We need a tool release cylinder for our machining centres. It sits upright on the spindle head and pushes the drawbar down so the gripper lets go of the tool holder. The spindle's own disc springs do the clamping, and if the power fails the tool must stay held. The push has to be at least 30 kN on 6 bar shop air, through at least 9 mm of drawbar travel, with 2 mm or more of clear air to the drawbar while the spindle turns. There's no hydraulic supply on the machine. The relief valve in the air line opens at 6.9 bar. While the tool is out we want air blown down through the drawbar to clean the taper, and the control needs a "clamped" and a "released" signal. Release should take under a second, and I'd like a million cycles between seal changes.

It bolts to a 140 mm square pad with eight M12 bolts, four on a 117 mm square and four on an 84 mm square, round a 60 mm opening. The drawbar's end lies 38 to 60 mm below the pad, depending on the spindle. Above the pad you have 360 mm of height and 240 x 180 mm in plan, with everything on it. Keep it under 13 kg, because one fitter lifts it into place. Air comes by a 10 mm tube and the control gives 24 V DC. There's coolant mist about, but the head has a cover.

We'll build about 1,500 a year and I want the factory cost near 400 euros. We're a turning and milling shop with a small assembly bench. We have no foundry or press, and there's 40,000 euros for tooling in total, so spend it where it counts.

# The design

**Getting 30 kN out of 6 bar**

I size on 5.9 bar at the cylinder. A plain air piston for 30 kN needs 30,000 / 0.59 = 50,800 mm², which is 254 mm across and wider than the 180 mm I have. Stacked air pistons of about 140 mm bore give 9.1 kN each, so I would need four, with three sealed partitions between them. That might fit the height, but it is a lot of large turned parts and seals for a 400 euro unit.

So I let air press on oil. A 100 mm air piston pushes 4.6 kN on a 25 mm plunger, and the plunger drives trapped oil onto a larger piston. With a 63 mm oil piston the ratio is 6.35 and the ram gives 29.4 kN, which is short. With 70 mm the ratio is 7.84 and the ram gives 36.2 kN. At the relief pressure it gives about 42 kN, and the oil sees 16 times the air pressure, 110 bar. These are the loads I design to.

I choose a ram stroke of 13 mm: 3 mm of gap and 10 mm of drawbar travel. The plunger must then move 13 x 7.84 = 102 mm with the oil trapped, plus 11 mm before it seals. I give it 121 mm.

**Fitting a 121 mm plunger stroke under 360 mm**

Side by side, the two barrels alone take 188 mm of the 240, and high-pressure oil has to cross between them. I stack them on one axis, so the plunger enters the oil chamber directly. Its tip ends about 83 mm below the top of the oil piston's hub. If the chamber had to be that much longer, the unit would stand over 400 mm high. Instead the output rod has a 27 mm pocket that the plunger dips into, with 0.5 mm left under the tip at the very end. The height comes to 321 mm.

From the pad up the stack is flange, rod housing, oil barrel, middle block, air barrel and cap. Eight M8 screws run from the flange's underside into the block, their heads sunk so that the flange sits flat. Oil pressure over the 80 mm seal diameter loads each with 11 x 5,027 / 8 = 6.9 kN. Tightened to 20 N m they hold about 12.5 kN, so the joint stays shut. Four long M8 bolts hold the cap and air barrel to the block.

The oil barrel is S355 tube, 80 by 70 mm. The wall is thinnest at the seal groove, about 3.2 mm, where the hoop stress is 11 x 70 / 6.4 = 120 MPa. With the clamping load added it sees about 220 MPa, against a yield of 355.

Block, cap, air barrel and air piston are aluminium. In steel, the block and cap alone would add about 4 kg and break the 13 kg limit.

**Letting go safely, and coming back**

One 5/2 valve with a single coil feeds both sides of the air piston. With no current it lifts the piston, so a power failure leaves the drawbar to its own springs. At rest the plunger's tip stands clear of its pressure seal and partly uncovers a drilling from an oil cup. The chamber refills there, and bubbles rise to a bleed nipple level with the tip. A quick exhaust valve on the block dumps the air from under the piston close to where it leaves, which is how I go after the one-second release.

A spring under the oil piston lifts the ram: 5.6 mm wire, 56 mm outside, three active coils. Its rate is about 26 N/mm, so it gives 640 N at rest and 980 N at full stroke. I estimate up to 500 N of drag and weight when the seals are sticky.

**Blow air without a second valve**

A separate blow valve means another coil and more wiring. Instead the ram does the switching. Eight 1 mm holes in the rod pass under a PTFE seal ring and reach an air gallery in the last 3 mm of stroke. The gallery takes air from the release line through a throttle. The air leaves through the hollow push bolt into the drawbar, and shuts off as the ram returns.

**Reaching every spindle**

The push bolt screws into a nose on the rod and is held by a locknut. Its face sets from 31.5 to 61.5 mm below the pad. With a 3 mm gap I need 35 to 57 mm. The locknut carries the thrust. At the shortest setting 4.5 mm of thread is engaged, and the bolt's thread sees 42,300 / (π x 14.4 x 0.75 x 4.5) = 277 MPa in shear, so nose, bolt and nut are quenched and tempered 42CrMo4.

Two brass pins in the oil piston run in a slot in the barrel. They stop the ram turning and carry a bent striker between two roller switches, pressing each by 2 mm. The switches slide in slots for setting. A felt behind the striker covers the barrel's slot and filters the air that the spring room breathes.

**Making 1,500 a year**

The round parts are turned from bar or tube, with seats and seal grooves cut in one chucking where they must run true. Cap and block are cut from aluminium bar, since casting tools would eat the tooling money. Rod and plunger are C45, induction hardened, ground, chromed and polished for the seals' sake; their threads stay soft. Barrels, rod and plunger get lead-ins at 20° where seals slide on. Sheet steel parts are laser cut.

The tooling money goes on moulds for the clear oil cup, its lid and its plug. They need thin walls and a visible level, and would be slow to machine. Valves, switches, fittings, seals and bushes are bought with standard threads and sizes, which is cheaper at this volume than a manifold of our own.

**Putting it together**

Seals and bushes go in on the bench, the throttle into the housing and the valves into the block. The housing goes on the flange, located by a pin, then the spring, the oil barrel with the ram in it, and the block. The eight screws catch by 1.5 mm with the spring still free, and draw the stack shut, so closing it needs no press. Then come the air barrel, the air piston with its plunger, the cap and the tie bolts. Pins, striker, switch plate and switches follow, then cup, fittings and tubes, and last the push bolt. Then it is filled, bled and tested.

**Check against the brief**

- Push of 30 kN: not shown yet. 36.2 kN less 1 kN of spring leaves 35.2 kN at full stroke, so seal friction and the blow air's pressure drop may take 5.2 kN. Both are to be worked out, and the push confirmed on test.
- Travel of 9 mm and gap of 2 mm: met, 10 and 3 mm.
- Drawbar 38 to 60 mm below the pad: met, set from 31.5 to 61.5 mm where 35 to 57 is needed.
- Pad, bolt squares, 60 mm opening, 10 mm tube, 24 V: met. The rod is 40 mm.
- Height 360 mm: met, 321. Plan 240 x 180 mm: met, 212 x 162 with valves and switches.
- Mass 13 kg: met, about 11.4 by estimate.
- Tool held on power failure: met by the valve's rest position.
- Blow air and two signals: provided; the flow is to be tested. The switches read only the ram, so the buyer must be asked whether the spindle itself senses a stuck drawbar.
- Coolant mist: not shown. The switches are enclosed, but their sealing, the valve's, and the clear cup's resistance to coolant must be checked with the makers.
- Release under a second, a million cycles: to be tested.
- 400 euros and 40,000 euros of tooling: not costed; parts and moulds must be priced before release. Bar-cut block and cap, bought valves and only three moulds serve them.

The weak spots stay open. Only 8 mm of plunger travel, 3.9 cm³, is left for compression and trapped air. A fifth in hand would be more cautious and would still fit under 360 mm, but adds about 25 mm of height. I drew the shorter, lighter unit, so good bleeding matters; if a bled one falls short of 13 mm, air barrel, plunger and rod pocket must grow. The spring is highly stressed, about 830 MPa at full stroke, and is specified shot peened to last; its fatigue life must still be worked out. Its margin over sticky seals is thin, 140 N at rest; more drag than I estimate calls for a stronger spring. The locknut's thread is the most heavily loaded one in the thrust path. I have yet to calculate its fatigue; if it falls short, the nut must be thicker.

design.py (build123d, millimetres) builds the pieces and their assembly, and ends with product, the parts list, where each made piece names the folder of its shop programs. Its other words: bodies: what moves as one, the first standing still; joins: how the copies of a body hold; joints: a tree, each at 0 in the pose drawn; after: joints that move first; holds_by: the pair that keeps a setting, or hand, or load; stops: copies that meet at the end of a range; followers: pushed along until they touch; springs: their two ends; order: each copy with the way it comes from, and how far; show: about six seconds of the product at work; stands: false if it is held, hung or bolted down; mounted: what a wall, door or bench holds; comes_out: pulls right out; part_of: the larger machine; yearly: how many are made in a year; spec: the ratings, loads, sizes and flows of such a product; lead: screwed in along its way; harnesses: wires and cables with their ends, holds and runs, cut to length; fills: oil, gas, sand, potting or vacuum in a vessel, not drawn. Part 1 of 2:

FILE: design.py
"""Air-over-oil tool release cylinder: 3692 kgf at 6 kgf/cm2, 13 mm stroke."""
import math

from build123d import *


# ---- Ratings
STROKE = 13
AIR_BORE, OIL_BORE, PLUNGER_D = 100, 70, 25  # 615.4 kgf at the ram for each kgf/cm2 of air
OIL_RATIO = (OIL_BORE / PLUNGER_D) ** 2
AIR_BAR, AIR_BAR_MAX = 5.9, 6.9
RAM_N, RAM_N_MAX = 36200, 42300  # pressure times area, before spring and friction

# ---- Fits, edges and threads
EDGE, LEAD_IN = 0.5, 1
RAMP_L, RAMP_ANGLE = 2, 20  # on each edge that a seal is pushed over
RAMP = RAMP_L * math.tan(math.radians(RAMP_ANGLE))
CORNER_R = 1  # upright edges of cap and flange
SPIGOT_H, SPIGOT_PLAY = 2.5, 0.06
CHROME_PLAY = 0.08  # f7 once 25 um of chrome are on
SEAL_GAP = 0.3
BUSH_PRESS, BUSH_ROOM = 0.07, 0.5  # wrapped bushes in H7 seats: oversize, and room under them
STATIC_CORD, STATIC_DEPTH, STATIC_W = 2, 1.6, 2.65  # O-ring and its groove
FACE_CORD, FACE_SINK, FACE_W = 1.5, 1.15, 2  # O-ring between two faces, and its groove
BAND_T, BAND_W = 1.5, 4  # wear bands
SEAT_LIP, RUNNING_LIP = 0.06, 0.1  # preload of a U-cup's lips, over its section
POINT = math.tan(math.radians(31))  # height of a drill's point over its radius
G14, G38, G_PITCH = 13.16, 16.66, 1.337  # ISO 228 G1/4 and G3/8
FINE = 1.5
PITCH = {4: 0.7, 5: 0.8, 6: 1, 8: 1.25, 12: 1.75}
CORE = {4: 3.3, 5: 4.2, 6: 5, 8: 6.8, G14: 11.8}
CLEAR = {3: 3.4, 4: 4.5, 5: 5.5, 8: 9}
HEAD_SEAT = 14  # counterbore for M8
PORT_THREAD, PORT_SEAT = 12.5, 20  # G1/4 port

# ---- Flange
FLANGE_W, FLANGE_T = 140, 24
MOUNT_SQUARES, MOUNT_HOLE = (117, 84), 13  # for the machine's M12 bolts
STACK_CIRCLE, STACK_N, STACK_SINK, STACK_SCREW_L = 93, 8, 15, 110  # the screws catch while the spring is still free, and their thread's run-out stays below the block
FLANGE_HOLE, FLANGE_SEAT, FLANGE_FLOOR = 42, 66, 2  # seat of the rod housing
DOWEL_XY, DOWEL_D, DOWEL_L, DOWEL_HOLE, DOWEL_DEPTH = (0, 37.5), 2.5, 24, 2.7, 3  # sets the angle of housing and oil barrel

# ---- Rod housing, from the flange's top face
OIL_OD, HOUSING_H = 80, 19.5
ROD_D = 40
HOUSING_TAIL = FLANGE_T - FLANGE_FLOOR - 0.3
WIPER_OD, WIPER_H = 48, 5  # also shuts the gallery below
BLOW_SEAL_ROOT, BLOW_SEAL_W, BLOW_SEAL_Z = 47.3, 3.2, -11.5  # groove of a light glide seal
BLOW_CORD, SLIPPER_OD, SLIPPER_W = 2.62, 43, 3  # its O-ring, and the PTFE ring that the blow holes pass under
GALLERY_D, GALLERY_Z, GALLERY_W = 58, -15.5, 2.5
ROD_BUSH_OD, ROD_BUSH_L = 44, 20
BLOW_PORT_Z, BLOW_SEAT_R, BLOW_PORT_DEPTH = HOUSING_H / 2, 38.7, 14.6  # spot face and depth
RISER_R, RISER_DEPTH, RISER_THREAD, RISER_PLUG_L = 28, 30, 5.5, 4  # plugged drilling from port to gallery

# ---- Oil barrel
OIL_BARREL_L, BARREL_SINK, BARREL_SEAL_Z = 63.5, 8, 58
BACK_UP_T = 1.35  # ring under the O-ring
SLOT_W, SLOT_OVERRUN = 7.2, 0.5  # the slot ends below the wear band's track

# ---- Oil piston, from the face of its crown
OIL_PISTON_D = OIL_BORE - 0.4
OIL_PISTON_L = OIL_BARREL_L - SPIGOT_H - STROKE
CROWN_T, HUB_D, HUB_H, HUB_AF = 13, 46, 6, 41
PILOT_D, PILOT_L, PILOT_PLAY = 35, 6, 0.03  # centres the piston on the rod
ROD_THREAD, NECK_D, NECK_W = 34, PILOT_D - 2 * STATIC_DEPTH, 3.15
ROD_THREAD_L = CROWN_T + HUB_H - PILOT_L - NECK_W
OIL_SEAL_ID, OIL_SEAL_H, OIL_SEAL_W, OIL_SEAL_Z = 60, 6, 6.5, -9
OIL_BAND_Z = -16.5
SPRING_ROOM, SPRING_OD, SPRING_WIRE, SPRING_COILS, SPRING_FREE = 58, 56, 5.6, 3, 75  # 640 N at rest; shot peened
SPRING_N = 980  # at full stroke
SPRING_L = OIL_BARREL_L - CROWN_T
PINS_Z, PIN_D, PIN_L, PIN_SEAT, PIN_SEAT_D = (-43, -35), 7, 8.5, 34, 7.1

# ---- Output rod, nose and push bolt, from the rod's end
ROD_OUT = 11.5
POCKET_D, POCKET_Z = 27, 40.5  # takes the plunger
NOSE_THREAD, NOSE_TAPPED, CAVITY_DEPTH = 24, 19, 37
BLOW_N, BLOW_HOLE, BLOW_MOUTH, BLOW_HOLE_Z = 8, 1, 1.3, 35  # they leave the slipper in the last 3 mm of stroke
BLOW_GROOVE_D, BLOW_GROOVE_W = 30, 2  # inside the rod, it keeps them short
HOOK_HOLE, HOOK_DEPTH, HOOK_Z = 5, 4.5, 6  # a hook spanner holds the rod here, outside the wiper
NOSE_D, NOSE_T, NOSE_L = 35, 6, 15
SPANNER_CIRCLE, SPANNER_HOLE, SPANNER_DEPTH = 25, 4, 3.5
RELIEF_W, RELIEF_DEPTH = 3.15, 1.1
BOLT_D, BOLT_L, BOLT_HEAD, BOLT_BORE, LOCKNUT_T = 16, 48, 8, 5, 5
BOLT_RELIEF = 1.5  # short, as the locknut bears the thrust at every setting
BOLT_MIN, BOLT_SET, BOLT_MAX = 20, 23, 50
BOLT_AF, LOCKNUT_AF = 19.05, 23.812  # inch hexagon bar, for spanners of 19 and 24

# ---- Middle block, from its underside
BLOCK_W, BLOCK_H, BLOCK_R, BLOCK_D = 110, 55, 13, 108
PAD_Z, EAR_Z, PAD_W, CUP_PAD_W, PAD_R = 25, 37, 28, 60, 8
STACK_THREAD, STACK_DRILL = 30, 32.5
OIL_ROOF_D, OIL_ROOF_H = 54, 1  # the rim round it stops the piston on its solid crown
DOME_D, DOME_Z, DOME_H = HUB_D + 2, BARREL_SINK + HUB_H + OIL_ROOF_H, 3  # its cone leads air up to the plunger's bore
U_OD, U_H, U_W, PRESSURE_SEAL_Z = 33, 5, 5.5, 27  # the plunger's pressure seal
X_CORD, X_ROOT, X_W, PARTING_SEAL_Z = 3.53, 31.1, 4, 41.5  # X-ring that parts air and oil, and wipes both ways
FEED_D, FEED_Z = 4, 37.5  # drilling from the cup
PLUNGER_BUSH_OD, PLUNGER_BUSH_L = 28, 10
AIR_PORT_Z, AIR_PORT_DEPTH, AIR_HOLE, AIR_HOLE_R = 40, 22, 8, 38  # passage
BLEED_Z, BLEED_ANGLE, BLEED_SEAT_R, BLEED_SEAT_D = 38.5, -30, 53, 15  # level with the parked plunger's tip
BLEED_D, BLEED_THREAD, BLEED_DEPTH, BLEED_HOLE = 6, 11, 13, 3
CUP_SCREW_Y, CUP_SCREW_L, CUP_THREAD, CUP_DRILL = 22, 45, 14, 17  # depths

# ---- Air barrel and top cap
HEIGHT = 321
AIR_OD = 107.95
CAP_W, CAP_T = 110, 33
TIE_SQUARE, TIE_SINK, TIE_L = 84, 13, 170  # heads and length
CAP_SEAT_D, NUT_ROOM_D, NUT_ROOM_Z, CAP_PORT_DEPTH, CAP_PASSAGE = 108.2, 32, 25, 16, 41
END_RING = 103  # O-rings on the barrel's end faces
BUFFER_OD, BUFFER_ID, BUFFER_T, BUFFER_SINK = 88, 70, 3, 2

# ---- Air piston, from its underside, and plunger, from its shoulder
AIR_PISTON_D, AIR_PISTON_T, AIR_PISTON_DISH, DISH_D = AIR_BORE - 0.5, 12, 1, 88
AIR_CORD, AIR_SEAL_ROOT, AIR_GROOVE_W, AIR_GROOVE_Z = 3, 94.8, 4, 6.6
AIR_BAND_Z = 1.3
STEM_D, STEM_SEAL_Z, STEM_THREAD, STEM_THREAD_L = 14, 5, 12, 20
STEM_L = AIR_PISTON_T - AIR_PISTON_DISH - 0.5
PLUNGER_AF, FLATS_L, TIP_BLEND = 22, 10, 4
APPROACH = 11  # travel before the oil is trapped; 8 more are left at the end, for its compression

# ---- Striker and switch plate
STRIKER_W, STRIKER_T, STRIKER_R, STRIKER_TIP, STRIKER_TOP, STRIKER_TAIL = 20, 3.04, 3, 94, 97.5, 19
FELT_W, FELT_TOP, FELT_T = 16, 27, 3  # covers the barrel's slot all through the stroke, and filters its air
PLATE_T = 4.76
PLATE_Y, PLATE_Z, PLATE_R = (-21, 37), (5, 178), 2
NOTCH_Y, NOTCH_Z = 12, (65, 102)
SWITCH_SLOTS_Z, SWITCH_SLOT_L = (37.5, 150), 26
PLATE_SCREWS_Y, PLATE_SCREW_Z, PLATE_SCREW_L, PLATE_THREAD, PLATE_DRILL = (-10, 26), 13, 16, 13, 16
STRIP_W, STRIP_L = 8, 36  # tapped strips behind the slots
COUNTERSINK = 11.2  # ISO 10642 M5

# ---- Limit switch, from its shoulder on the plunger's axis
SWITCH_T, SWITCH_Y, SWITCH_H, SWITCH_COVER = 21, (-17, 37), 32, 13
SWITCH_HOLES_Y, SWITCH_HOLE_Z, SWITCH_SINK = (-4, 21.4), -11, 5
SWITCH_NECK_D, SWITCH_NECK_H, SWITCH_PIN_D, SWITCH_REACH, ROLLER_D = 12, 21, 9, 38, 10.5
SWITCH_PRESS, SWITCH_TRAVEL = 2, 5

# ---- Oil cup, from the oil outlet in the back of its foot
SPACER_T, SPACER_H, SPACER_L = 19.05, 12.7, 58
FACE_RING = 6  # O-rings in the spacer
LIMITER_ID, LIMITER_OD = 5.3, 7  # sleeves in the foot that bear the screws' load
CUP_X, CUP_DEEP, CUP_WIDE, CUP_R, CUP_WALL, DRAFT, PIN_DRAFT = -10, 41, 72, 4, 3, 1, 0.6
CUP_FLOOR, CUP_RIM, FLUTE_R = 6.5, 103.5, 11.5
LUG_H, LUG_INSET, LUG_WALL, LUG_POCKET = 12.5, 5, 2, 8
FOOT_DEEP, FOOT_WIDE, FOOT_Z, FOOT_R, FOOT_SEAT, FOOT_CORE = 14, 59, -11.5, 6, 10, 7.5
WELL_WIDE, FOOT_SKIN, LIP_R, LIP_Z = 32, 5.6, 16, -1
GASKET_T, GASKET_FITTED = 1, 0.8
LID_NUT_AF, LID_NUT_H = 5.5, 2.4
LID_T, LID_BOSS_D, LID_BOSS_H, LID_SCREW_L, LID_SEAT, LID_SINK = 4, 24, 4, 16, 6, 1.5
FILLER_THREAD, FILLER_L, FILLER_AF, FILLER_H, FILLER_BORE, VENT = 18, 8, 20.5, 8, 13, 1.5

# ---- Solenoid valve, from its supply port; quick exhaust, from its cylinder port's axis
VALVE_Y, VALVE_W, VALVE_T, VALVE_L = -77, 39, 27, 65
OUTLET_Z, EXHAUST_Z, VALVE_PORT = 12, 22.5, 10
PILOT_H, PILOT_PLATE_T, END_COVER_H, COIL_W, COIL_T, COIL_H, PLUG_W = 24.5, 1.5, 7, 29, 22, 29.5, 28
EXHAUST_W, EXHAUST_X, EXHAUST_BOSS_D, EXHAUST_BOSS_L, EXHAUST_NUT = 30, (-19, 24), 20, 20, 5
NIPPLE_T, STUD_L, BORE_D = 7, 7, 7.5
SILENCER, BIG_SILENCER = (G14, 18, 31), (G38, 22, 50)  # thread, diameter, length

# ---- Push-in fittings for 10 mm tube
TUBE_D, TUBE_GRIP, COLLAR_D, COLLAR_T = 10, 15, 18.5, 4
INLET_L, OUTLET_L = 18, 16
TEE_AXIS, TEE_HALF, SOCKET_D, TEE_HEX, TEE_SPIGOT = 26, 25, 18.5, 6, 11
WAIST_D, RIM_T = 15, 1.2  # a plastic socket's neck, and the metal rim at its mouth
THROTTLE_AXIS, THROTTLE_REACH, THROTTLE_LEAN, BANJO_D, BANJO_Z = 16, 32, 20, 18.5, (4, 25)

# ---- Heights in the product
FLANGE_Z = ROD_OUT + BOLT_SET
HOUSING_Z = FLANGE_Z + FLANGE_T
OIL_BARREL_Z = HOUSING_Z + HOUSING_H
OIL_PISTON_Z = OIL_BARREL_Z + OIL_BARREL_L
BLOCK_Z = OIL_PISTON_Z - BARREL_SINK
AIR_BARREL_Z = BLOCK_Z + BLOCK_H
CAP_Z = FLANGE_Z + HEIGHT - CAP_T
AIR_BARREL_L = CAP_Z + SPIGOT_H - AIR_BARREL_Z
BUFFER_Z = CAP_Z + SPIGOT_H + BUFFER_SINK - BUFFER_T
AIR_PISTON_Z = BUFFER_Z - AIR_PISTON_T
AIR_STROKE = AIR_PISTON_Z - AIR_BARREL_Z - SPIGOT_H
PLUNGER_L = AIR_PISTON_Z + AIR_PISTON_DISH - BLOCK_Z - BLEED_Z
ROD_Z = FLANGE_Z - ROD_OUT
ROD_SHOULDER = OIL_PISTON_Z - CROWN_T - ROD_Z
ROD_L = ROD_SHOULDER + CROWN_T + HUB_H
STRIKER_X = PIN_SEAT + PIN_L
STRIKER_H = FLANGE_Z + STRIKER_TOP - OIL_PISTON_Z - PINS_Z[0]
SLOT_Z = (OIL_BARREL_L + PINS_Z[0] - STROKE - SLOT_OVERRUN, OIL_BARREL_L + PINS_Z[1] + SLOT_OVERRUN)
SWITCH_X = FLANGE_W / 2 + PLATE_T + SWITCH_T / 2
LOW_SWITCH_Z = FLANGE_Z + STRIKER_TOP - STRIKER_T - STROKE + SWITCH_PRESS - SWITCH_REACH
HIGH_SWITCH_Z = FLANGE_Z + STRIKER_TOP - SWITCH_PRESS + SWITCH_REACH
EXHAUST_AT = Vector(0, VALVE_Y, BLOCK_Z + AIR_PORT_Z)
VALVE_AT = EXHAUST_AT + (EXHAUST_X[0] - EXHAUST_BOSS_L - NIPPLE_T - VALVE_W, 0, OUTLET_Z)
CUP_AT = Vector(-BLOCK_W / 2 - SPACER_T, 0, BLOCK_Z + FEED_Z)
TEE_AT = Vector(0, -CAP_W / 2, CAP_Z + CAP_T / 2)
THROTTLE_AT = Vector(0, -BLOW_SEAT_R, HOUSING_Z + BLOW_PORT_Z)
OUTLET_AT = VALVE_AT + (VALVE_W, 0, OUTLET_Z)
THROTTLE_WAY = Vector(0, 0, 1).rotate(Axis.Y, -THROTTLE_LEAN)
THROTTLE_MOUTH = THROTTLE_AT + (0, -THROTTLE_AXIS, 0) + THROTTLE_WAY * THROTTLE_REACH
BLEED_WAY = Vector(1, 0, 0).rotate(Axis.Z, BLEED_ANGLE)
BLEED_CONE_R = BLEED_SEAT_R - BLEED_DEPTH - (CORE[BLEED_D] - BLEED_HOLE) / 2 * POINT

# ---- Patterns
STACK_XY = [tuple(p.position)[:2] for p in PolarLocations(STACK_CIRCLE / 2, STACK_N, 180 / STACK_N)]
SPANNER_XY = [tuple(p.position)[:2] for p in PolarLocations(SPANNER_CIRCLE / 2, 4)]
BLOW_WAYS = [p.position for p in PolarLocations(1, BLOW_N, 180 / BLOW_N)]
CORNERS = [(1, 1), (-1, 1), (-1, -1), (1, -1)]
TIE_XY = [(i * TIE_SQUARE / 2, j * TIE_SQUARE / 2) for i, j in CORNERS]
MOUNT_XY = [(i * side / 2, j * side / 2) for side in MOUNT_SQUARES for i, j in CORNERS]
LID_XY = [(i * (CUP_DEEP / 2 - LUG_INSET), j * (CUP_WIDE / 2 - LUG_INSET)) for i, j in CORNERS]

UP, DOWN = (Align.CENTER, Align.CENTER, Align.MIN), (Align.CENTER, Align.CENTER, Align.MAX)
X, Y, Z = Vector(1, 0, 0), Vector(0, 1, 0), Vector(0, 0, 1)


# ---- Features
def facing(point, way):
    """A place whose z axis points along way."""
    return Plane(origin=point, z_dir=way).location


def disc(d, z, h, mode=Mode.ADD):
    with Locations((0, 0, z)):
        Cylinder(d / 2, h, align=UP, mode=mode)


def bore(d, z, h):
    disc(d, z, h, Mode.SUBTRACT)


def groove(root, z, w):
    """A groove round the outside, from z upward."""
    bore(2 * root, z, w)
    disc(root, z, w)


def bevel(size, *rims):
    """Chamfers the round edges given as (diameter, height)."""
    circles = edges().filter_by(GeomType.CIRCLE)
    chamfer([e for e in circles for d, z in rims if abs(e.radius - d / 2) < 1e-3 and (e.arc_center - Z * z).length < 1e-3], size)


def ramp(d, z, way):
    """The lead-in for a seal at the mouth of a bore that opens along way."""
    with Locations(facing((0, 0, z), way)):
        Cone(d / 2, d / 2 + RAMP, RAMP_L, align=DOWN, mode=Mode.SUBTRACT)


def spanner_flats(across, z, h):
    """Two spanner flats, from z upward."""
    with Locations((across, 0, z), (-across, 0, z)):
        Box(across, 2 * across, h, align=UP, mode=Mode.SUBTRACT)


def end_groove(z):
    """For the O-ring on an end of the air barrel, from z upward."""
    add(Pos(0, 0, z) * make_sleeve(END_RING + FACE_CORD - FACE_W, END_RING + FACE_CORD + FACE_W, FACE_SINK), mode=Mode.SUBTRACT)


def drilled(d, depth, thread=0, thread_depth=0):
    """A hole into -z that ends in the drill's point, and its thread."""
    Cylinder(d / 2, depth, align=DOWN, mode=Mode.SUBTRACT)
    with Locations((0, 0, -depth)):
        Cone(0, d / 2, d / 2 * POINT, align=DOWN, mode=Mode.SUBTRACT)
    if thread:
        Cylinder(thread / 2, thread_depth, align=DOWN, mode=Mode.SUBTRACT)


def tapped(thread, thread_depth, depth):
    drilled(CORE[thread], depth, thread, thread_depth)


def socket(flats, z, depth):
    with BuildPart() as key:
        with BuildSketch(Plane.XY.offset(z)):
            RegularPolygon(flats / 2, 6, major_radius=False)
        extrude(amount=-depth)
    return key.part


def hexagon(flats, z, h):
    """A hexagon whose corners are chamfered at 30 degrees."""
    r, drop = 0.475 * flats, 0.125 * flats * math.tan(math.radians(30))
    with BuildPart() as head:
        with BuildSketch(Plane.XY.offset(z)):
            RegularPolygon(flats / 2, 6, major_radius=False)
        extrude(amount=h)
        with BuildSketch(Plane.XZ):
            Polygon((0, z), (r, z), (0.6 * flats, z + drop), (0.6 * flats, z + h - drop), (r, z + h), (0, z + h), align=None)
        revolve(axis=Axis.Z, mode=Mode.INTERSECT)
    return head.part


# ---- Made pieces
def make_flange():
    with BuildPart() as flange:
        Box(FLANGE_W, FLANGE_W, FLANGE_T, align=UP)
        fillet(flange.edges().filter_by(Axis.Z), CORNER_R)
        bore(FLANGE_HOLE, 0, FLANGE_T)
        bore(FLANGE_SEAT, FLANGE_FLOOR, FLANGE_T)
        with Locations(*MOUNT_XY):
            Hole(MOUNT_HOLE / 2)
        with Locations(*STACK_XY):
            Hole(CLEAR[8] / 2)
            bore(HEAD_SEAT, 0, STACK_SINK)
        with Locations(*[facing((FLANGE_W / 2, y, PLATE_SCREW_Z), X) for y in PLATE_SCREWS_Y]):
            tapped(5, PLATE_THREAD, PLATE_DRILL)
        with Locations((*DOWEL_XY, FLANGE_T)):
            drilled(DOWEL_HOLE, DOWEL_DEPTH)
        bevel(EDGE, (FLANGE_SEAT, FLANGE_T))
    return flange.part


def make_rod_housing():
    tail, spigot, top = FLANGE_SEAT - SPIGOT_PLAY, OIL_BORE - SPIGOT_PLAY, HOUSING_H + SPIGOT_H
    with BuildPart() as housing:
        disc(OIL_OD, 0, HOUSING_H)
        disc(tail, -HOUSING_TAIL, HOUSING_TAIL)
        disc(spigot, HOUSING_H, SPIGOT_H)  # its face stops the ram
        Hole((ROD_D + SEAL_GAP) / 2)
        bore(SPRING_ROOM, HOUSING_H, SPIGOT_H)
        bore(ROD_BUSH_OD, HOUSING_H - ROD_BUSH_L - BUSH_ROOM, HOUSING_H + SPIGOT_H)
        bore(WIPER_OD, -HOUSING_TAIL, WIPER_H)
        bore(GALLERY_D, GALLERY_Z, GALLERY_W)
        bore(BLOW_SEAL_ROOT, BLOW_SEAL_Z, BLOW_SEAL_W)
        ramp(WIPER_OD, -HOUSING_TAIL, -Z)
        bevel(EDGE, (tail, -HOUSING_TAIL), (OIL_OD, 0), (OIL_OD, HOUSING_H), (spigot, top), (ROD_BUSH_OD, HOUSING_H))
        with Locations(facing((0, -BLOW_SEAT_R, BLOW_PORT_Z), -Y)):
            bore(PORT_SEAT, 0, PORT_SEAT)
            bore(G14, -PORT_THREAD, PORT_THREAD)
            bore(CORE[G14], -BLOW_PORT_DEPTH, BLOW_PORT_DEPTH)
        with Locations(DOWEL_XY):
            Hole(DOWEL_D / 2)
        with Locations(facing((0, -RISER_R, -HOUSING_TAIL), -Z)):
            tapped(4, RISER_THREAD, RISER_DEPTH)
    return housing.part


def make_oil_barrel():
    with BuildPart() as barrel:
        disc(OIL_OD, 0, OIL_BARREL_L)
        groove(OIL_OD - 2 * STATIC_DEPTH, BARREL_SEAL_Z, BACK_UP_T + STATIC_W)
        Hole(OIL_BORE / 2)
        bevel(EDGE, (OIL_OD, 0), (OIL_OD, OIL_BARREL_L), (OIL_BORE, 0))
        ramp(OIL_BORE, OIL_BARREL_L, Z)
        with Locations(facing(DOWEL_XY, -Z)):
            drilled(DOWEL_HOLE, DOWEL_DEPTH)
        with BuildSketch(Plane.YZ):  # guides the striker and vents the spring room
            SlotCenterPoint((0, sum(SLOT_Z) / 2), (0, SLOT_Z[1]), SLOT_W)
        extrude(amount=OIL_OD, mode=Mode.SUBTRACT)
    return barrel.part


def make_oil_piston():
    with BuildPart() as piston:
        disc(OIL_PISTON_D, -OIL_PISTON_L, OIL_PISTON_L)
        disc(HUB_D, 0, HUB_H)
        groove(OIL_SEAL_ID, OIL_SEAL_Z, OIL_SEAL_W)
        groove(OIL_BORE - 2 * BAND_T, OIL_BAND_Z, BAND_W)
        Hole(ROD_THREAD / 2)
        bore(SPRING_ROOM, -OIL_PISTON_L, OIL_PISTON_L - CROWN_T)
        bore(PILOT_D, -CROWN_T, PILOT_L + NECK_W)
        ramp(PILOT_D, -CROWN_T, -Z)
        bevel(EDGE, (OIL_PISTON_D, 0), (OIL_PISTON_D, -OIL_PISTON_L), (SPRING_ROOM, -OIL_PISTON_L), (HUB_D, HUB_H))
        spanner_flats(HUB_AF, 0, HUB_H)
        with Locations(*[facing((PIN_SEAT, 0, z), X) for z in PINS_Z]):
            bore(PIN_SEAT_D, 0, PIN_L)
            bore(4, -CROWN_T, CROWN_T)
    return piston.part


def make_output_rod(stock=0):
    """stock: left on the running face and the pilot for grinding."""
    d, pilot = ROD_D - CHROME_PLAY + 2 * stock, PILOT_D - PILOT_PLAY + 2 * stock
    with BuildPart() as rod:
        tip = RAMP_L * (1 + stock / RAMP)
        Cone(d / 2 - stock - RAMP, d / 2, tip, align=UP)
        disc(d, tip, ROD_SHOULDER - tip)
        disc(pilot, ROD_SHOULDER, PILOT_L)
        disc(NECK_D, ROD_SHOULDER + PILOT_L, NECK_W)
        disc(ROD_THREAD, ROD_L - ROD_THREAD_L, ROD_THREAD_L)
        bore(POCKET_D, POCKET_Z, ROD_L)
        bore(NOSE_THREAD - FINE, 0, CAVITY_DEPTH)
        bore(NOSE_THREAD, 0, NOSE_TAPPED)
        bore(BLOW_GROOVE_D, BLOW_HOLE_Z - BLOW_GROOVE_W / 2, BLOW_GROOVE_W)
        bevel(LEAD_IN, (ROD_THREAD, ROD_L))
        with Locations(*[facing(way * d / 2 + Z * BLOW_HOLE_Z, way) for way in BLOW_WAYS]):
            CounterSinkHole(BLOW_HOLE / 2, BLOW_MOUTH / 2, (ROD_D - BLOW_GROOVE_D) / 2 + 1, 90)
        with Locations(facing((d / 2, 0, HOOK_Z), X)):
            drilled(HOOK_HOLE, HOOK_DEPTH)
    return rod.part


def make_rod_nose():
    with BuildPart() as nose:
        disc(NOSE_D, -NOSE_T, NOSE_T)
        disc(NOSE_THREAD, 0, NOSE_L)
        groove(NOSE_THREAD - 2 * RELIEF_DEPTH, 0, RELIEF_W)
        Hole(BOLT_D / 2)
        bevel(EDGE, (NOSE_D, -NOSE_T), (NOSE_D, 0))
        bevel(LEAD_IN, (NOSE_THREAD, NOSE_L))
        with Locations(*[facing((x, y, -NOSE_T), -Z) for x, y in SPANNER_XY]):
            drilled(SPANNER_HOLE, SPANNER_DEPTH)
    return nose.part


def make_push_bolt():
    with BuildPart() as bolt:
        disc(BOLT_D, 0, BOLT_L)
        groove(BOLT_D - 2 * RELIEF_DEPTH, 0, BOLT_RELIEF)
        bevel(LEAD_IN, (BOLT_D, BOLT_L))
        add(hexagon(BOLT_AF, -BOLT_HEAD, BOLT_HEAD))
        Hole(BOLT_BORE / 2)
    return bolt.part


def make_nut(d, flats, h):
    with BuildPart() as nut:
        add(hexagon(flats, 0, h))
        Hole(d / 2)
    return nut.part


def make_locknut():
    return make_nut(BOLT_D, LOCKNUT_AF, LOCKNUT_T)


def make_sleeve(inside, outside, h):
    with BuildPart() as sleeve:
        disc(outside, 0, h)
        Hole(inside / 2)
    return sleeve.part


def make_return_spring():
    return make_sleeve(SPRING_OD - 2 * SPRING_WIRE, SPRING_OD, SPRING_L)


def make_guide_pin():
    return make_sleeve(CLEAR[4], PIN_D, PIN_L)


def pads():
    """The block's round part, with a pad on each side."""
    with BuildSketch() as plan:
        Circle(BLOCK_D / 2)
        Rectangle(PAD_W, 1.5 * BLOCK_W)
        Rectangle(1.5 * BLOCK_W, PAD_W)
        Rectangle(0.75 * BLOCK_W, CUP_PAD_W, align=(Align.MAX, Align.CENTER))
        fillet([v for v in plan.vertices() if Vector(v).length < BLOCK_W / 2], PAD_R)
    return plan.sketch


def make_middle_block():
    spigot, top = AIR_BORE - SPIGOT_PLAY, BLOCK_H + SPIGOT_H
    with BuildPart() as block:
        with BuildSketch(Plane.XY.offset(PAD_Z)):
            add(pads())
            RectangleRounded(BLOCK_W, BLOCK_W, BLOCK_R, mode=Mode.INTERSECT)
        extrude(amount=EAR_Z - PAD_Z)
        with BuildSketch(Plane.XY.offset(EAR_Z)):
            RectangleRounded(BLOCK_W, BLOCK_W, BLOCK_R)
        extrude(amount=BLOCK_H - EAR_Z)
        disc(BLOCK_D, 0, PAD_Z)
        disc(spigot, BLOCK_H, SPIGOT_H)
        end_groove(BLOCK_H - FACE_SINK)
        Hole((PLUNGER_D + SEAL_GAP) / 2)
        bore(OIL_OD + SPIGOT_PLAY, 0, BARREL_SINK)
        bore(OIL_ROOF_D, BARREL_SINK, OIL_ROOF_H)
        bore(DOME_D, 0, DOME_Z)
        with Locations((0, 0, DOME_Z)):
            Cone(DOME_D / 2, (PLUNGER_D + SEAL_GAP) / 2, DOME_H, align=UP, mode=Mode.SUBTRACT)
        bore(U_OD, PRESSURE_SEAL_Z, U_W)
        bore(X_ROOT, PARTING_SEAL_Z, X_W)
        bore(PLUNGER_BUSH_OD, top - PLUNGER_BUSH_L - BUSH_ROOM, BLOCK_H)
        ramp(OIL_OD + SPIGOT_PLAY, 0, -Z)
        bevel(EDGE, (BLOCK_D, 0), (spigot, top), (PLUNGER_BUSH_OD, top))
        with Locations(*[facing((x, y, 0), -Z) for x, y in STACK_XY]):
            tapped(8, STACK_THREAD, STACK_DRILL)
        with Locations(*TIE_XY):
            bore(8, EAR_Z, BLOCK_H)
        with Locations(facing((0, -BLOCK_W / 2, AIR_PORT_Z), -Y)):
            tapped(G14, PORT_THREAD, AIR_PORT_DEPTH)
        with Locations((0, -AIR_HOLE_R, top)):
            drilled(AIR_HOLE, top - AIR_PORT_Z)
        with Locations(facing((-BLOCK_W / 2, 0, FEED_Z), -X)):
            drilled(FEED_D, (BLOCK_W - PLUNGER_D) / 2)
        with Locations(*[facing((-BLOCK_W / 2, j * CUP_SCREW_Y, FEED_Z), -X) for j in (1, -1)]):
            tapped(5, CUP_THREAD, CUP_DRILL)
        with Locations(facing(BLEED_WAY * BLEED_SEAT_R + Z * BLEED_Z, BLEED_WAY)):
            bore(BLEED_SEAT_D, 0, BLEED_SEAT_R)
            tapped(BLEED_D, BLEED_THREAD, BLEED_DEPTH)
            drilled(BLEED_HOLE, BLEED_SEAT_R - PLUNGER_D / 2)
    return block.part


def make_air_barrel():
    with BuildPart() as barrel:
        disc(AIR_OD, 0, AIR_BARREL_L)
        Hole(AIR_BORE / 2)
        bevel(EDGE, (AIR_BORE, 0))
        ramp(AIR_BORE, AIR_BARREL_L, Z)
    return barrel.part


def make_top_cap():
    with BuildPart() as cap:
        Box(CAP_W, CAP_W, CAP_T, align=UP)
        fillet(cap.edges().filter_by(Axis.Z), CORNER_R)
        bore(CAP_SEAT_D, 0, SPIGOT_H)
        end_groove(SPIGOT_H)
        bore(BUFFER_OD + 1, SPIGOT_H, BUFFER_SINK)
        bore(NUT_ROOM_D, 0, NUT_ROOM_Z)
        with Locations(*[(x, y, CAP_T) for x, y in TIE_XY]):
            CounterBoreHole(CLEAR[8] / 2, HEAD_SEAT / 2, TIE_SINK)
        with Locations(facing((0, -CAP_W / 2, CAP_T / 2), -Y)):
            tapped(G14, PORT_THREAD, CAP_PORT_DEPTH)
            drilled(AIR_HOLE, CAP_PASSAGE)
    return cap.part


def make_buffer():
    return make_sleeve(BUFFER_ID, BUFFER_OD, BUFFER_T)


def make_air_piston():
    with BuildPart() as piston:
        disc(AIR_PISTON_D, 0, AIR_PISTON_T)
        groove(AIR_SEAL_ROOT, AIR_GROOVE_Z, AIR_GROOVE_W)
        groove(AIR_BORE - 2 * BAND_T, AIR_BAND_Z, BAND_W)
        Hole(STEM_D / 2)
        bore(DISH_D, 0, AIR_PISTON_DISH)
        bore(STEM_D + 2 * STATIC_DEPTH, STEM_SEAL_Z, STATIC_W)
        bevel(EDGE, (AIR_PISTON_D, 0), (AIR_PISTON_D, AIR_PISTON_T), (STEM_D, AIR_PISTON_DISH))
    return piston.part


def make_plunger():
    r, stem = (PLUNGER_D - CHROME_PLAY) / 2, STEM_D - SPIGOT_PLAY
    taper = (stem - STEM_THREAD) / 2 * RAMP_L / RAMP
    with BuildPart() as plunger:
        with BuildSketch(Plane.XZ) as side:  # the tip leads into the pressure seal, the stem into its O-ring
            Polygon((0, -PLUNGER_L), (r - RAMP, -PLUNGER_L), (r, RAMP_L - PLUNGER_L), (r, 0), (stem / 2, 0), (stem / 2, STEM_L - taper), (STEM_THREAD / 2, STEM_L), (0, STEM_L), align=None)
            fillet(side.vertices().sort_by_distance((r, RAMP_L - PLUNGER_L))[0], TIP_BLEND)
        revolve(axis=Axis.Z)
        disc(STEM_THREAD, STEM_L, STEM_THREAD_L)
        groove(STEM_THREAD - 2 * RELIEF_DEPTH, STEM_L, RELIEF_W)
        bevel(LEAD_IN, (STEM_THREAD, STEM_L + STEM_THREAD_L))
        spanner_flats(PLUNGER_AF, -FLATS_L, FLATS_L)
    return plunger.part


def make_striker():
    """From the lower screw hole, on the face that lies on the guide pins."""
    reach, under = STRIKER_TIP - STRIKER_X, STRIKER_H - STRIKER_T
    with BuildPart() as striker:
        with BuildSketch(Plane.XZ) as side:
            Polygon((0, -STRIKER_TAIL), (STRIKER_T, -STRIKER_TAIL), (STRIKER_T, under), (reach, under), (reach, STRIKER_H), (0, STRIKER_H), align=None)
            fillet(side.vertices().sort_by_distance((STRIKER_T, under))[0], STRIKER_R)
            fillet(side.vertices().sort_by_distance((0, STRIKER_H))[0], STRIKER_R + STRIKER_T)
        extrude(amount=STRIKER_W / 2, both=True)
        fillet(striker.edges().filter_by(Axis.Z).group_by(Axis.X)[-1] + striker.edges().filter_by(Axis.X).group_by(Axis.Z)[0], PLATE_R)
        with Locations(*[facing((0, 0, z - PINS_Z[0]), X) for z in PINS_Z]):
            Hole(CLEAR[4] / 2)
    return striker.part


def felt_blank():
    """Flat: y is the height over the lower guide pin."""
    span = PINS_Z[1] - PINS_Z[0]
    with BuildSketch() as blank:
        with Locations((0, (FELT_TOP - STRIKER_TAIL) / 2)):
            RectangleRounded(FELT_W, FELT_TOP + STRIKER_TAIL, PLATE_R)
        SlotCenterPoint((0, span / 2), (0, span), PIN_D, mode=Mode.SUBTRACT)
    return blank.sketch


def make_slot_felt():
    with BuildPart() as felt:
        extrude(felt_blank(), FELT_T)
    return felt.part


def plate_blank():
    """Flat: x is the product's y, and y its height over the flange's underside."""
    (y0, y1), (z0, z1), (low, high) = PLATE_Y, PLATE_Z, NOTCH_Z
    with BuildSketch() as blank:
        Polygon((y0, z0), (y1, z0), (y1, z1), (y0, z1), (y0, high), (NOTCH_Y, high), (NOTCH_Y, low), (y0, low), align=None)
        fillet(blank.vertices(), PLATE_R)
        with Locations(*[(y, z) for y in SWITCH_HOLES_Y for z in SWITCH_SLOTS_Z]):
            SlotOverall(SWITCH_SLOT_L, PLATE_T, rotation=90, mode=Mode.SUBTRACT)
    return blank.sketch


def make_switch_plate():
    with BuildPart() as plate:
        extrude(plate_blank(), PLATE_T)
        with Locations(*[(y, PLATE_SCREW_Z, PLATE_T) for y in PLATE_SCREWS_Y]):
            CounterSinkHole(CLEAR[5] / 2, COUNTERSINK / 2, counter_sink_angle=90)
    return plate.part


def strip_blank():
    with BuildSketch() as blank:
        with Locations((sum(SWITCH_HOLES_Y) / 2, 0)):
            RectangleRounded(STRIP_L, STRIP_W, PLATE_R)
    return blank.sketch


def make_nut_strip():
    with BuildPart() as strip:
        extrude(strip_blank(), PLATE_T)
        with Locations(*[(y, 0) for y in SWITCH_HOLES_Y]):
            Hole(4 / 2)
    return strip.part


def make_cup_spacer():
    with BuildPart() as spacer:
        Box(SPACER_L, SPACER_H, SPACER_T, align=UP)
        Hole(FEED_D / 2)
        for z in (0, SPACER_T - FACE_SINK):
            bore(FACE_RING + 2 * FACE_CORD, z, FACE_SINK)
        with Locations((CUP_SCREW_Y, 0), (-CUP_SCREW_Y, 0)):
            Hole(CLEAR[5] / 2)
    return spacer.part


def cup_plan(inset=0, fluted=False):
    """The cup's outline, drawn in by inset; the flutes in its corners make room for the lid's nuts."""
    with BuildSketch() as plan:
        Rectangle(CUP_DEEP - 2 * inset, CUP_WIDE - 2 * inset)
        if fluted:
            with GridLocations(CUP_DEEP, CUP_WIDE, 2, 2):
                Circle(FLUTE_R + inset, mode=Mode.SUBTRACT)
        fillet(plan.vertices(), CUP_R / 2 if fluted else CUP_R)
    return plan.sketch


def core_pin(d, h):
    """A moulded hole that widens upward from d."""
    with BuildPart() as pin:
        Cone(d / 2, d / 2 + h * math.tan(math.radians(PIN_DRAFT)), h, align=UP)
    return pin.part


def cup_room():
    """The inside of the cup, with the stepped well in its foot and the pockets in its lugs."""
    floor, step = CUP_FLOOR + CUP_WALL, FOOT_SKIN
    with BuildPart() as room:
        extrude(Pos(CUP_X, 0, CUP_RIM) * cup_plan(CUP_WALL, fluted=True), CUP_RIM - floor, dir=-Z, taper=DRAFT)
        for deep, wide, top, bottom in ((FOOT_DEEP - 2 * CUP_WALL + 1, FOOT_WIDE - 2 * CUP_WALL, floor, step), (FOOT_DEEP - 2 * CUP_WALL, WELL_WIDE, step, FOOT_Z + CUP_WALL)):
            with BuildSketch(Plane.XY.offset(top)):
                with Locations((-FOOT_DEEP / 2, 0)):
                    RectangleRounded(deep, wide, 2)
            extrude(amount=top - bottom, dir=-Z, taper=DRAFT)
        with BuildSketch(Plane((CUP_X, 0, CUP_RIM))):
            with GridLocations(CUP_DEEP, CUP_WIDE, 2, 2):
                Circle(FLUTE_R)
            add(cup_plan(LUG_WALL), mode=Mode.INTERSECT)
        extrude(amount=LUG_POCKET, dir=-Z, taper=DRAFT)
    return room.part


def make_oil_cup():
    rim = Pos(CUP_X, 0, CUP_RIM)
    with BuildPart() as cup:
        extrude(rim * cup_plan(fluted=True), CUP_RIM - CUP_FLOOR, dir=-Z, taper=DRAFT)
        extrude(rim * cup_plan(), LUG_H, dir=-Z, taper=DRAFT)
        with BuildSketch(Plane.XY.offset(CUP_FLOOR)):  # foot
            with Locations((-FOOT_DEEP / 2, 0)):
                RectangleRounded(FOOT_DEEP + 1, FOOT_WIDE, 2)
            add(Pos(CUP_X, 0) * cup_plan(2, fluted=True), mode=Mode.INTERSECT)
        extrude(amount=CUP_FLOOR - FOOT_Z, dir=-Z, taper=DRAFT)
        with BuildSketch(Plane.YZ):  # its lower corners are round
            with Locations((0, FOOT_Z)):
                Rectangle(CUP_WIDE, FOOT_R, align=(Align.CENTER, Align.MIN))
                RectangleRounded(FOOT_WIDE, 3 * FOOT_R, FOOT_R, align=(Align.CENTER, Align.MIN), mode=Mode.SUBTRACT)
        extrude(amount=CUP_DEEP, both=True, mode=Mode.SUBTRACT)
        with BuildSketch(Plane.YZ):  # lip
            with Locations((0, LIP_Z)):
                Circle(LIP_R)
                Rectangle(2 * LIP_R, LIP_R, align=(Align.CENTER, Align.MIN), mode=Mode.SUBTRACT)
        extrude(amount=-CUP_WALL)
        with Locations((0, 0, CUP_FLOOR)):  # the flat back that seals on the spacer
            Box(CUP_DEEP, CUP_WIDE, CUP_RIM, align=(Align.MIN, Align.CENTER, Align.MAX), mode=Mode.SUBTRACT)
        add(cup_room(), mode=Mode.SUBTRACT)
        with BuildSketch(Plane.XY.offset(FOOT_Z)):  # cored out under the screws
            with Locations(*[(-FOOT_DEEP / 2, j * CUP_SCREW_Y) for j in (1, -1)]):
                RectangleRounded(FOOT_DEEP - 2 * CUP_WALL, FOOT_CORE, 1.5)
        extrude(amount=-FOOT_Z - FOOT_SKIN, taper=DRAFT, mode=Mode.SUBTRACT)
        with Locations(*[(CUP_X + x, y, CUP_RIM - LUG_H) for x, y in LID_XY]):
            add(core_pin(CLEAR[3], LUG_H), mode=Mode.SUBTRACT)
            add(socket(LID_NUT_AF + 0.2, LID_NUT_H, LID_NUT_H), mode=Mode.SUBTRACT)
        with Locations(*[facing((-FOOT_DEEP, j * CUP_SCREW_Y, 0), X) for j in (1, -1)]):
            add(core_pin(LIMITER_OD, FOOT_DEEP), mode=Mode.SUBTRACT)
            bore(FOOT_SEAT, -1, 1)
        with Locations(facing((0, 0, 0), -X)):
            bore(FEED_D, 0, 2 * CUP_WALL)
    return cup.part


def gasket_blank():
    with BuildSketch() as blank:
        add(cup_plan())
        add(cup_plan(CUP_WALL, fluted=True), mode=Mode.SUBTRACT)
        with Locations(*LID_XY):
            Circle(CLEAR[3] / 2, mode=Mode.SUBTRACT)
    return blank.sketch


def make_lid_gasket():
    with BuildPart() as gasket:
        extrude(gasket_blank(), GASKET_T)
    return gasket.part


def make_cup_lid():
    with BuildPart() as lid:
        extrude(cup_plan(), LID_T, taper=2 * DRAFT)
        chamfer(lid.faces().sort_by(Axis.Z)[-1].edges(), EDGE)
        with BuildSketch():
            Circle(LID_BOSS_D / 2)
        extrude(amount=LID_BOSS_H, dir=-Z, taper=2 * DRAFT)
        Hole(FILLER_THREAD / 2)
        with Locations(*[(x, y, LID_T) for x, y in LID_XY]):
            CounterBoreHole(CLEAR[3] / 2, LID_SEAT / 2, LID_SINK)
    return lid.part


def make_filler_plug():
    with BuildPart() as plug:
        with BuildSketch():
            RegularPolygon(FILLER_AF / 2, 8, major_radius=False, rotation=22.5)
        extrude(amount=FILLER_H, taper=2 * DRAFT)
        chamfer(plug.faces().sort_by(Axis.Z)[-1].edges(), 1.5)
        disc(FILLER_THREAD, -FILLER_L, FILLER_L)
        with BuildSketch(Plane.XY.offset(-FILLER_L)):
            Circle(FILLER_BORE / 2)
        extrude(amount=FILLER_L + FILLER_H - CUP_WALL, taper=DRAFT, mode=Mode.SUBTRACT)
        Hole(VENT / 2)
    return plug.part


# ---- Bought fasteners and seals
def make_cap_screw(d, length):
    head, key = {4: (7, 3), 5: (8.5, 4), 8: (13, 6)}[d]
    with BuildPart() as screw:
        disc(head, 0, d)
        disc(d, -length, length)
        bevel(d / 12, (head, d), (d, -length))
        add(socket(key, d, 0.55 * d), mode=Mode.SUBTRACT)
    return screw.part


def make_set_screw(d, length):
    with BuildPart() as screw:
        disc(d, -length, length)
        bevel(d / 8, (d, -length))
        add(socket(d / 2, 0, d / 2), mode=Mode.SUBTRACT)
    return screw.part


def make_plate_screw():
    with BuildPart() as screw:
        Cone(2.5, COUNTERSINK / 2, COUNTERSINK / 2 - 2.5, align=DOWN)
        disc(5, -PLATE_SCREW_L, PLATE_SCREW_L)
        add(socket(3, 0, 2), mode=Mode.SUBTRACT)
    return screw.part


def make_lid_screw():
    with BuildPart() as screw:
        disc(5.6, 0, 2.4)
        fillet(screw.edges().sort_by(Axis.Z)[-1], 1.3)
        disc(3, -LID_SCREW_L, LID_SCREW_L)
        with Locations((0, 0, 2.4)):
            for turn in (0, 90):
                Box(3, 0.7, 3, rotation=(0, 0, turn), mode=Mode.SUBTRACT)
    return screw.part


def make_o_ring(inside, cord):
    with BuildPart() as ring:
        Torus((inside + cord) / 2, cord / 2)
    return ring.part


def make_bush(inside, outside, h):
    with BuildPart() as bush:
        add(make_sleeve(inside, outside + BUSH_PRESS, h))
        bevel(EDGE, (outside + BUSH_PRESS, 0), (outside + BUSH_PRESS, h))
    return bush.part


def make_wear_band(inside, w):
    with BuildPart() as band:
        add(make_sleeve(inside - 2 * BAND_T, inside - SPIGOT_PLAY, w))
        Box(2, inside, 3 * w, align=(Align.CENTER, Align.MIN, Align.CENTER), mode=Mode.SUBTRACT)
    return band.part


def make_piston_nut():
    with BuildPart() as nut:
        add(hexagon(18, 0, 10.8))
        disc(16.9, 10.8, 3.6)  # holds the nylon ring
        bevel(1.2, (16.9, 14.4))
        Hole(STEM_THREAD / 2)
    return nut.part


def make_u_cup(inside, outside, h, inner=RUNNING_LIP, outer=SEAT_LIP, scraper=0):
    """The heel on z = 0; the lips open toward the pressure, and stand out by their preload. A scraping lip may stand under the heel."""
    r, w = inside / 2, (outside - inside) / 2
    shape = [(0.05, 0), (0.95, 0), (1 + outer, 0.82), (0.98, 1), (0.75, 1), (0.5, 0.55), (0.25, 1), (0.02, 1), (-inner, 0.82)]
    if scraper:
        shape[1:1] = [(-inner, -scraper / h), (0.05, -scraper / h), (0.24, 0)]
    with BuildPart() as seal:
        with BuildSketch(Plane.XZ):
            Polygon(*[(r + u * w, v * h) for u, v in shape], align=None)
        revolve(axis=Axis.Z)
    return seal.part


def make_x_ring(inside, cord):
    with BuildPart() as ring:
        with BuildSketch(Plane.XZ):
            with Locations(((inside + cord) / 2, 0)):
                RectangleRounded(cord, cord, cord / 6)
                with PolarLocations(0.6 * cord, 4):
                    Circle(cord / 4, mode=Mode.SUBTRACT)
        revolve(axis=Axis.Z)
    return ring.part


def make_bleed_nipple():
    """From the rim of its seat; slackened, it lets oil round the cone, into the cross hole and out of the barb."""
    with BuildPart() as nipple:
        with BuildSketch(Plane.XZ):
            Polygon((0, -1), (BLEED_HOLE / 2 - 1, -1), (2.2, 0.7), (2.2, 4.5), (BLEED_D / 2, 4.5), (BLEED_D / 2, 20), (2, 20), (2, 23), (2.8, 23.5), (2, 27), (0, 27), align=None)
        revolve(axis=Axis.Z)
        add(hexagon(8, 16, 4))
        bore(2, 2, 25)
        with Locations(facing((0, 0, 2.8), X)):
            Hole(0.7)
    return nipple.part


def make_spring_pin():
    with BuildPart() as pin:
        add(make_sleeve(0.6 * DOWEL_D, DOWEL_D, DOWEL_L))
        bevel(0.25, (DOWEL_D, 0), (DOWEL_D, DOWEL_L))
        Box(0.3, DOWEL_D, DOWEL_L, align=(Align.CENTER, Align.MIN, Align.MIN), mode=Mode.SUBTRACT)
    return pin.part


# ---- Bought valves, fittings and switches
def make_valve_body():
    with BuildPart() as body:
        Box(VALVE_W, VALVE_T, VALVE_L, align=(Align.MIN, Align.CENTER, Align.CENTER))
        chamfer(body.edges().filter_by(Axis.Z), 0.8)
        with Locations(*[facing((0, 0, z), X) for z in (-EXHAUST_Z, 0, EXHAUST_Z)], *[facing((VALVE_W, 0, z), -X) for z in (-OUTLET_Z, OUTLET_Z)]):
            bore(G14, 0, VALVE_PORT)
        with Locations(*[facing((5, 0, z), Y) for z in (-OUTLET_Z, OUTLET_Z)]):  # fixing holes
            Hole(2.15)
        with Locations(facing((0, -VALVE_T / 2 + 3.5, -EXHAUST_Z - 2), X)):  # pilot drilling
            bore(3.5, 0, 1)
    return body.part


def make_valve_end(h):
    with BuildPart() as end:
        Box(VALVE_W, VALVE_T, h, align=(Align.MIN, Align.CENTER, Align.MIN))
        chamfer(end.edges().filter_by(Axis.Z), 0.8)
    return end.part


def make_valve_coil():
    with BuildPart() as coil:
        Box(COIL_W, COIL_T, COIL_H, align=UP)
        fillet(coil.edges().filter_by(Axis.Z), 2)
        disc(17, COIL_H, 2)
        disc(16, COIL_H + 2, 5)  # ribbed nut
        with PolarLocations(8, 12):
            bore(2, COIL_H + 2, 5)
    return coil.part


def make_valve_plug():
    with BuildPart() as plug:
        Box(PLUG_W, COIL_T - 2, COIL_H - 3, align=(Align.MIN, Align.CENTER, Align.MIN))
        fillet(plug.edges().filter_by(Axis.X), 2)
        with Locations((PLUG_W - 8.5, 0, 0)):  # cable gland
            disc(14, -17, 17)
            for n in range(6):  # its thread
                groove(12.8, -2.5 - 1.5 * n, 0.6)
            add(hexagon(15, -21, 4))
            bore(7, -21, 24)
        with Locations(facing((PLUG_W, 0, COIL_H / 2 - 1.5), -X)):  # sunk screw
            bore(6, 0, 3)
        add(make_valve_terminals(), mode=Mode.SUBTRACT)
    return plug.part


def make_valve_terminals():
    """The plug's insert, with the screw terminals of both coil leads and the earth."""
    with BuildPart() as insert:
        with Locations((0, 0, 2)):
            Box(PLUG_W / 2, COIL_T - 6, COIL_H - 7, align=(Align.MIN, Align.CENTER, Align.MIN))
        with Locations(*[facing((PLUG_W / 2, y, z), X) for y, z in ((-4.5, 19), (4.5, 19), (0, 6))]):
            disc(5, 0, 4)
    return insert.part


def make_quick_exhaust():
    x0, x1 = EXHAUST_X
    with BuildPart() as valve:
        with Locations((x0, 0, 0)):
            Box(x1 - x0, EXHAUST_W, EXHAUST_W, align=(Align.MIN, Align.CENTER, Align.CENTER))
        chamfer(valve.edges().filter_by(Axis.X), 4)
        with Locations(facing((x0, 0, 0), -X)):
            disc(EXHAUST_BOSS_D, 0, EXHAUST_BOSS_L)
            fillet(valve.edges().filter_by(GeomType.CIRCLE), 1.5)
            bore(G14, EXHAUST_BOSS_L - VALVE_PORT, VALVE_PORT)
            bore(BORE_D, x0, EXHAUST_BOSS_L - x0)
        with Locations(facing((x1, 0, 0), X)):
            add(hexagon(22, 0, EXHAUST_NUT))
            bore(G38, EXHAUST_NUT - VALVE_PORT, VALVE_PORT)
        with Locations(facing((0, 0, 0), Y)):
            bore(G14, EXHAUST_W / 2 - VALVE_PORT, VALVE_PORT)
            bore(BORE_D, -BORE_D / 2, EXHAUST_W)
    return valve.part


def make_nipple():
    with BuildPart() as nipple:
        disc(G14, -STUD_L, NIPPLE_T + 2 * STUD_L)
        add(hexagon(17, 0, NIPPLE_T))
        Hole(BORE_D / 2)
    return nipple.part


def make_silencer(thread, d, length):
    with BuildPart() as silencer:
        disc(d, 0, length)
        fillet(silencer.edges().sort_by(Axis.Z)[-1], 1.5)
        disc(thread, -STUD_L, STUD_L)
        bore(BORE_D, -STUD_L, length)
        with Locations((0, 0, length)):  # screwdriver slot
            Box(0.7 * d, 1.2, 3, mode=Mode.SUBTRACT)
    return silencer.part


def collet():
    """The barbed sleeve behind a release collar."""
    with BuildPart() as sleeve:
        disc(TUBE_D + 2, -4, 4)
        disc(TUBE_D + 4, -6, 2)
    return sleeve.part


def tube_socket(z):
    bore(TUBE_D, z - TUBE_GRIP, TUBE_GRIP)
    add(Pos(0, 0, z) * collet(), mode=Mode.SUBTRACT)


def make_socket_rim():
    return make_sleeve(WAIST_D, SOCKET_D, RIM_T)

def make_fitting(length):
    with BuildPart() as fitting:
        disc(G14, -STUD_L, STUD_L)
        disc(16.5, 0, length)
        add(hexagon(17, 0, length - 4))
        Hole(BORE_D / 2)
        tube_socket(length)
    return fitting.part


def make_collar():
    with BuildPart() as collar:
        disc(COLLAR_D, 0, COLLAR_T)
        add(collet())
        Hole(TUBE_D / 2)
        bevel(0.6, (COLLAR_D, COLLAR_T))
    return collar.part


def make_tee_stud():
    with BuildPart() as stud:
        disc(G14, -STUD_L, STUD_L)
        add(hexagon(17, 0, TEE_HEX))
        disc(TEE_SPIGOT, TEE_HEX, STUD_L)
        Hole(BORE_D / 2)
    return stud.part


def make_tee_body():
    with BuildPart() as tee:
        disc(WAIST_D - 0.5, TEE_HEX, TEE_AXIS - TEE_HEX)
        ends = [facing((0, 0, TEE_AXIS), way) for way in (X, -X)]
        with Locations(*ends):
            disc(WAIST_D, 0, TEE_HALF)
            disc(SOCKET_D, 8, TEE_HALF - RIM_T - 8)
            with Locations((0, 0, 8)):
                Cone(WAIST_D / 2, SOCKET_D / 2, 3, align=DOWN)
        with Locations(*[facing((i * 10, 0, TEE_AXIS - 11.5), Y) for i in (1, -1)]):  # fixing eyes
            disc(7, -9, 18)
            Hole(1.6)
        bore(BORE_D, 0, TEE_AXIS)
        bore(TEE_SPIGOT, TEE_HEX, STUD_L)
        with Locations(*ends):
            bore(BORE_D, 0, TEE_HALF)
            tube_socket(TEE_HALF)
    return tee.part


def make_throttle_stud():
    top = BANJO_Z[1]
    with BuildPart() as stud:
        disc(G14, -STUD_L, STUD_L + top)
        add(hexagon(14, top, 4))
        disc(12.5, top + 4, 3)  # locknut
        disc(5, top + 7, 2)
        disc(8.5, top + 9, 4.5)  # needle's knob
        bevel(EDGE, (12.5, top + 7), (8.5, top + 13.5))
        bore(4, top + 13, 1)
        bore(BORE_D, -STUD_L, STUD_L + THROTTLE_AXIS + 3)
        with Locations(facing((0, 0, THROTTLE_AXIS), Y)):
            bore(4, 0, G14)
    return stud.part


def make_throttle_body():
    with BuildPart() as body:
        disc(BANJO_D, BANJO_Z[0], BANJO_Z[1] - BANJO_Z[0])
        with Locations(facing((0, 0, THROTTLE_AXIS), Y)):
            disc(WAIST_D, 0, THROTTLE_REACH)
            disc(SOCKET_D, 13, THROTTLE_REACH - RIM_T - 13)
            bore(BORE_D, 0, THROTTLE_REACH)
            tube_socket(THROTTLE_REACH)
        Hole(G14 / 2)
    return body.part


def switch_tongue():
    """The terminal cover's point, which lies in a notch of the case."""
    with BuildPart() as tongue:
        with BuildSketch(Plane.XZ.offset(-SWITCH_Y[0])):
            Polygon((-8, -SWITCH_H), (8, -SWITCH_H), (2, 9 - SWITCH_H), (-2, 9 - SWITCH_H), align=None)
        extrude(amount=SWITCH_Y[0] - SWITCH_Y[1])
    return tongue.part


def make_switch_case():
    with BuildPart() as case:
        with Locations((0, sum(SWITCH_Y) / 2, 0)):
            Box(SWITCH_T, SWITCH_Y[1] - SWITCH_Y[0], SWITCH_H, align=DOWN)
        fillet(case.edges().filter_by(Axis.Z), 1)
        add(switch_tongue(), mode=Mode.SUBTRACT)
        disc(SWITCH_NECK_D, 0, SWITCH_NECK_H)
        add(hexagon(14, 4, 6))
        bore(SWITCH_PIN_D + 0.1, 0, SWITCH_NECK_H)
        with Locations(*[facing((SWITCH_T / 2, y, SWITCH_HOLE_Z), X) for y in SWITCH_HOLES_Y]):
            Hole(2.15)
            for z in (-SWITCH_SINK, -SWITCH_T):
                bore(7.5, z, SWITCH_SINK)
    return case.part


def make_switch_cover():
    with BuildPart() as cover:
        with Locations((0, sum(SWITCH_Y) / 2, -SWITCH_H)):
            Box(SWITCH_T, SWITCH_Y[1] - SWITCH_Y[0], SWITCH_COVER, align=DOWN)
        fillet(cover.edges().filter_by(Axis.Z), 1)
        add(switch_tongue())
        with Locations(facing((0, SWITCH_Y[1], -SWITCH_H - SWITCH_COVER / 2), -Y)):  # cable entry
            bore(8, 0, 10)
    return cover.part
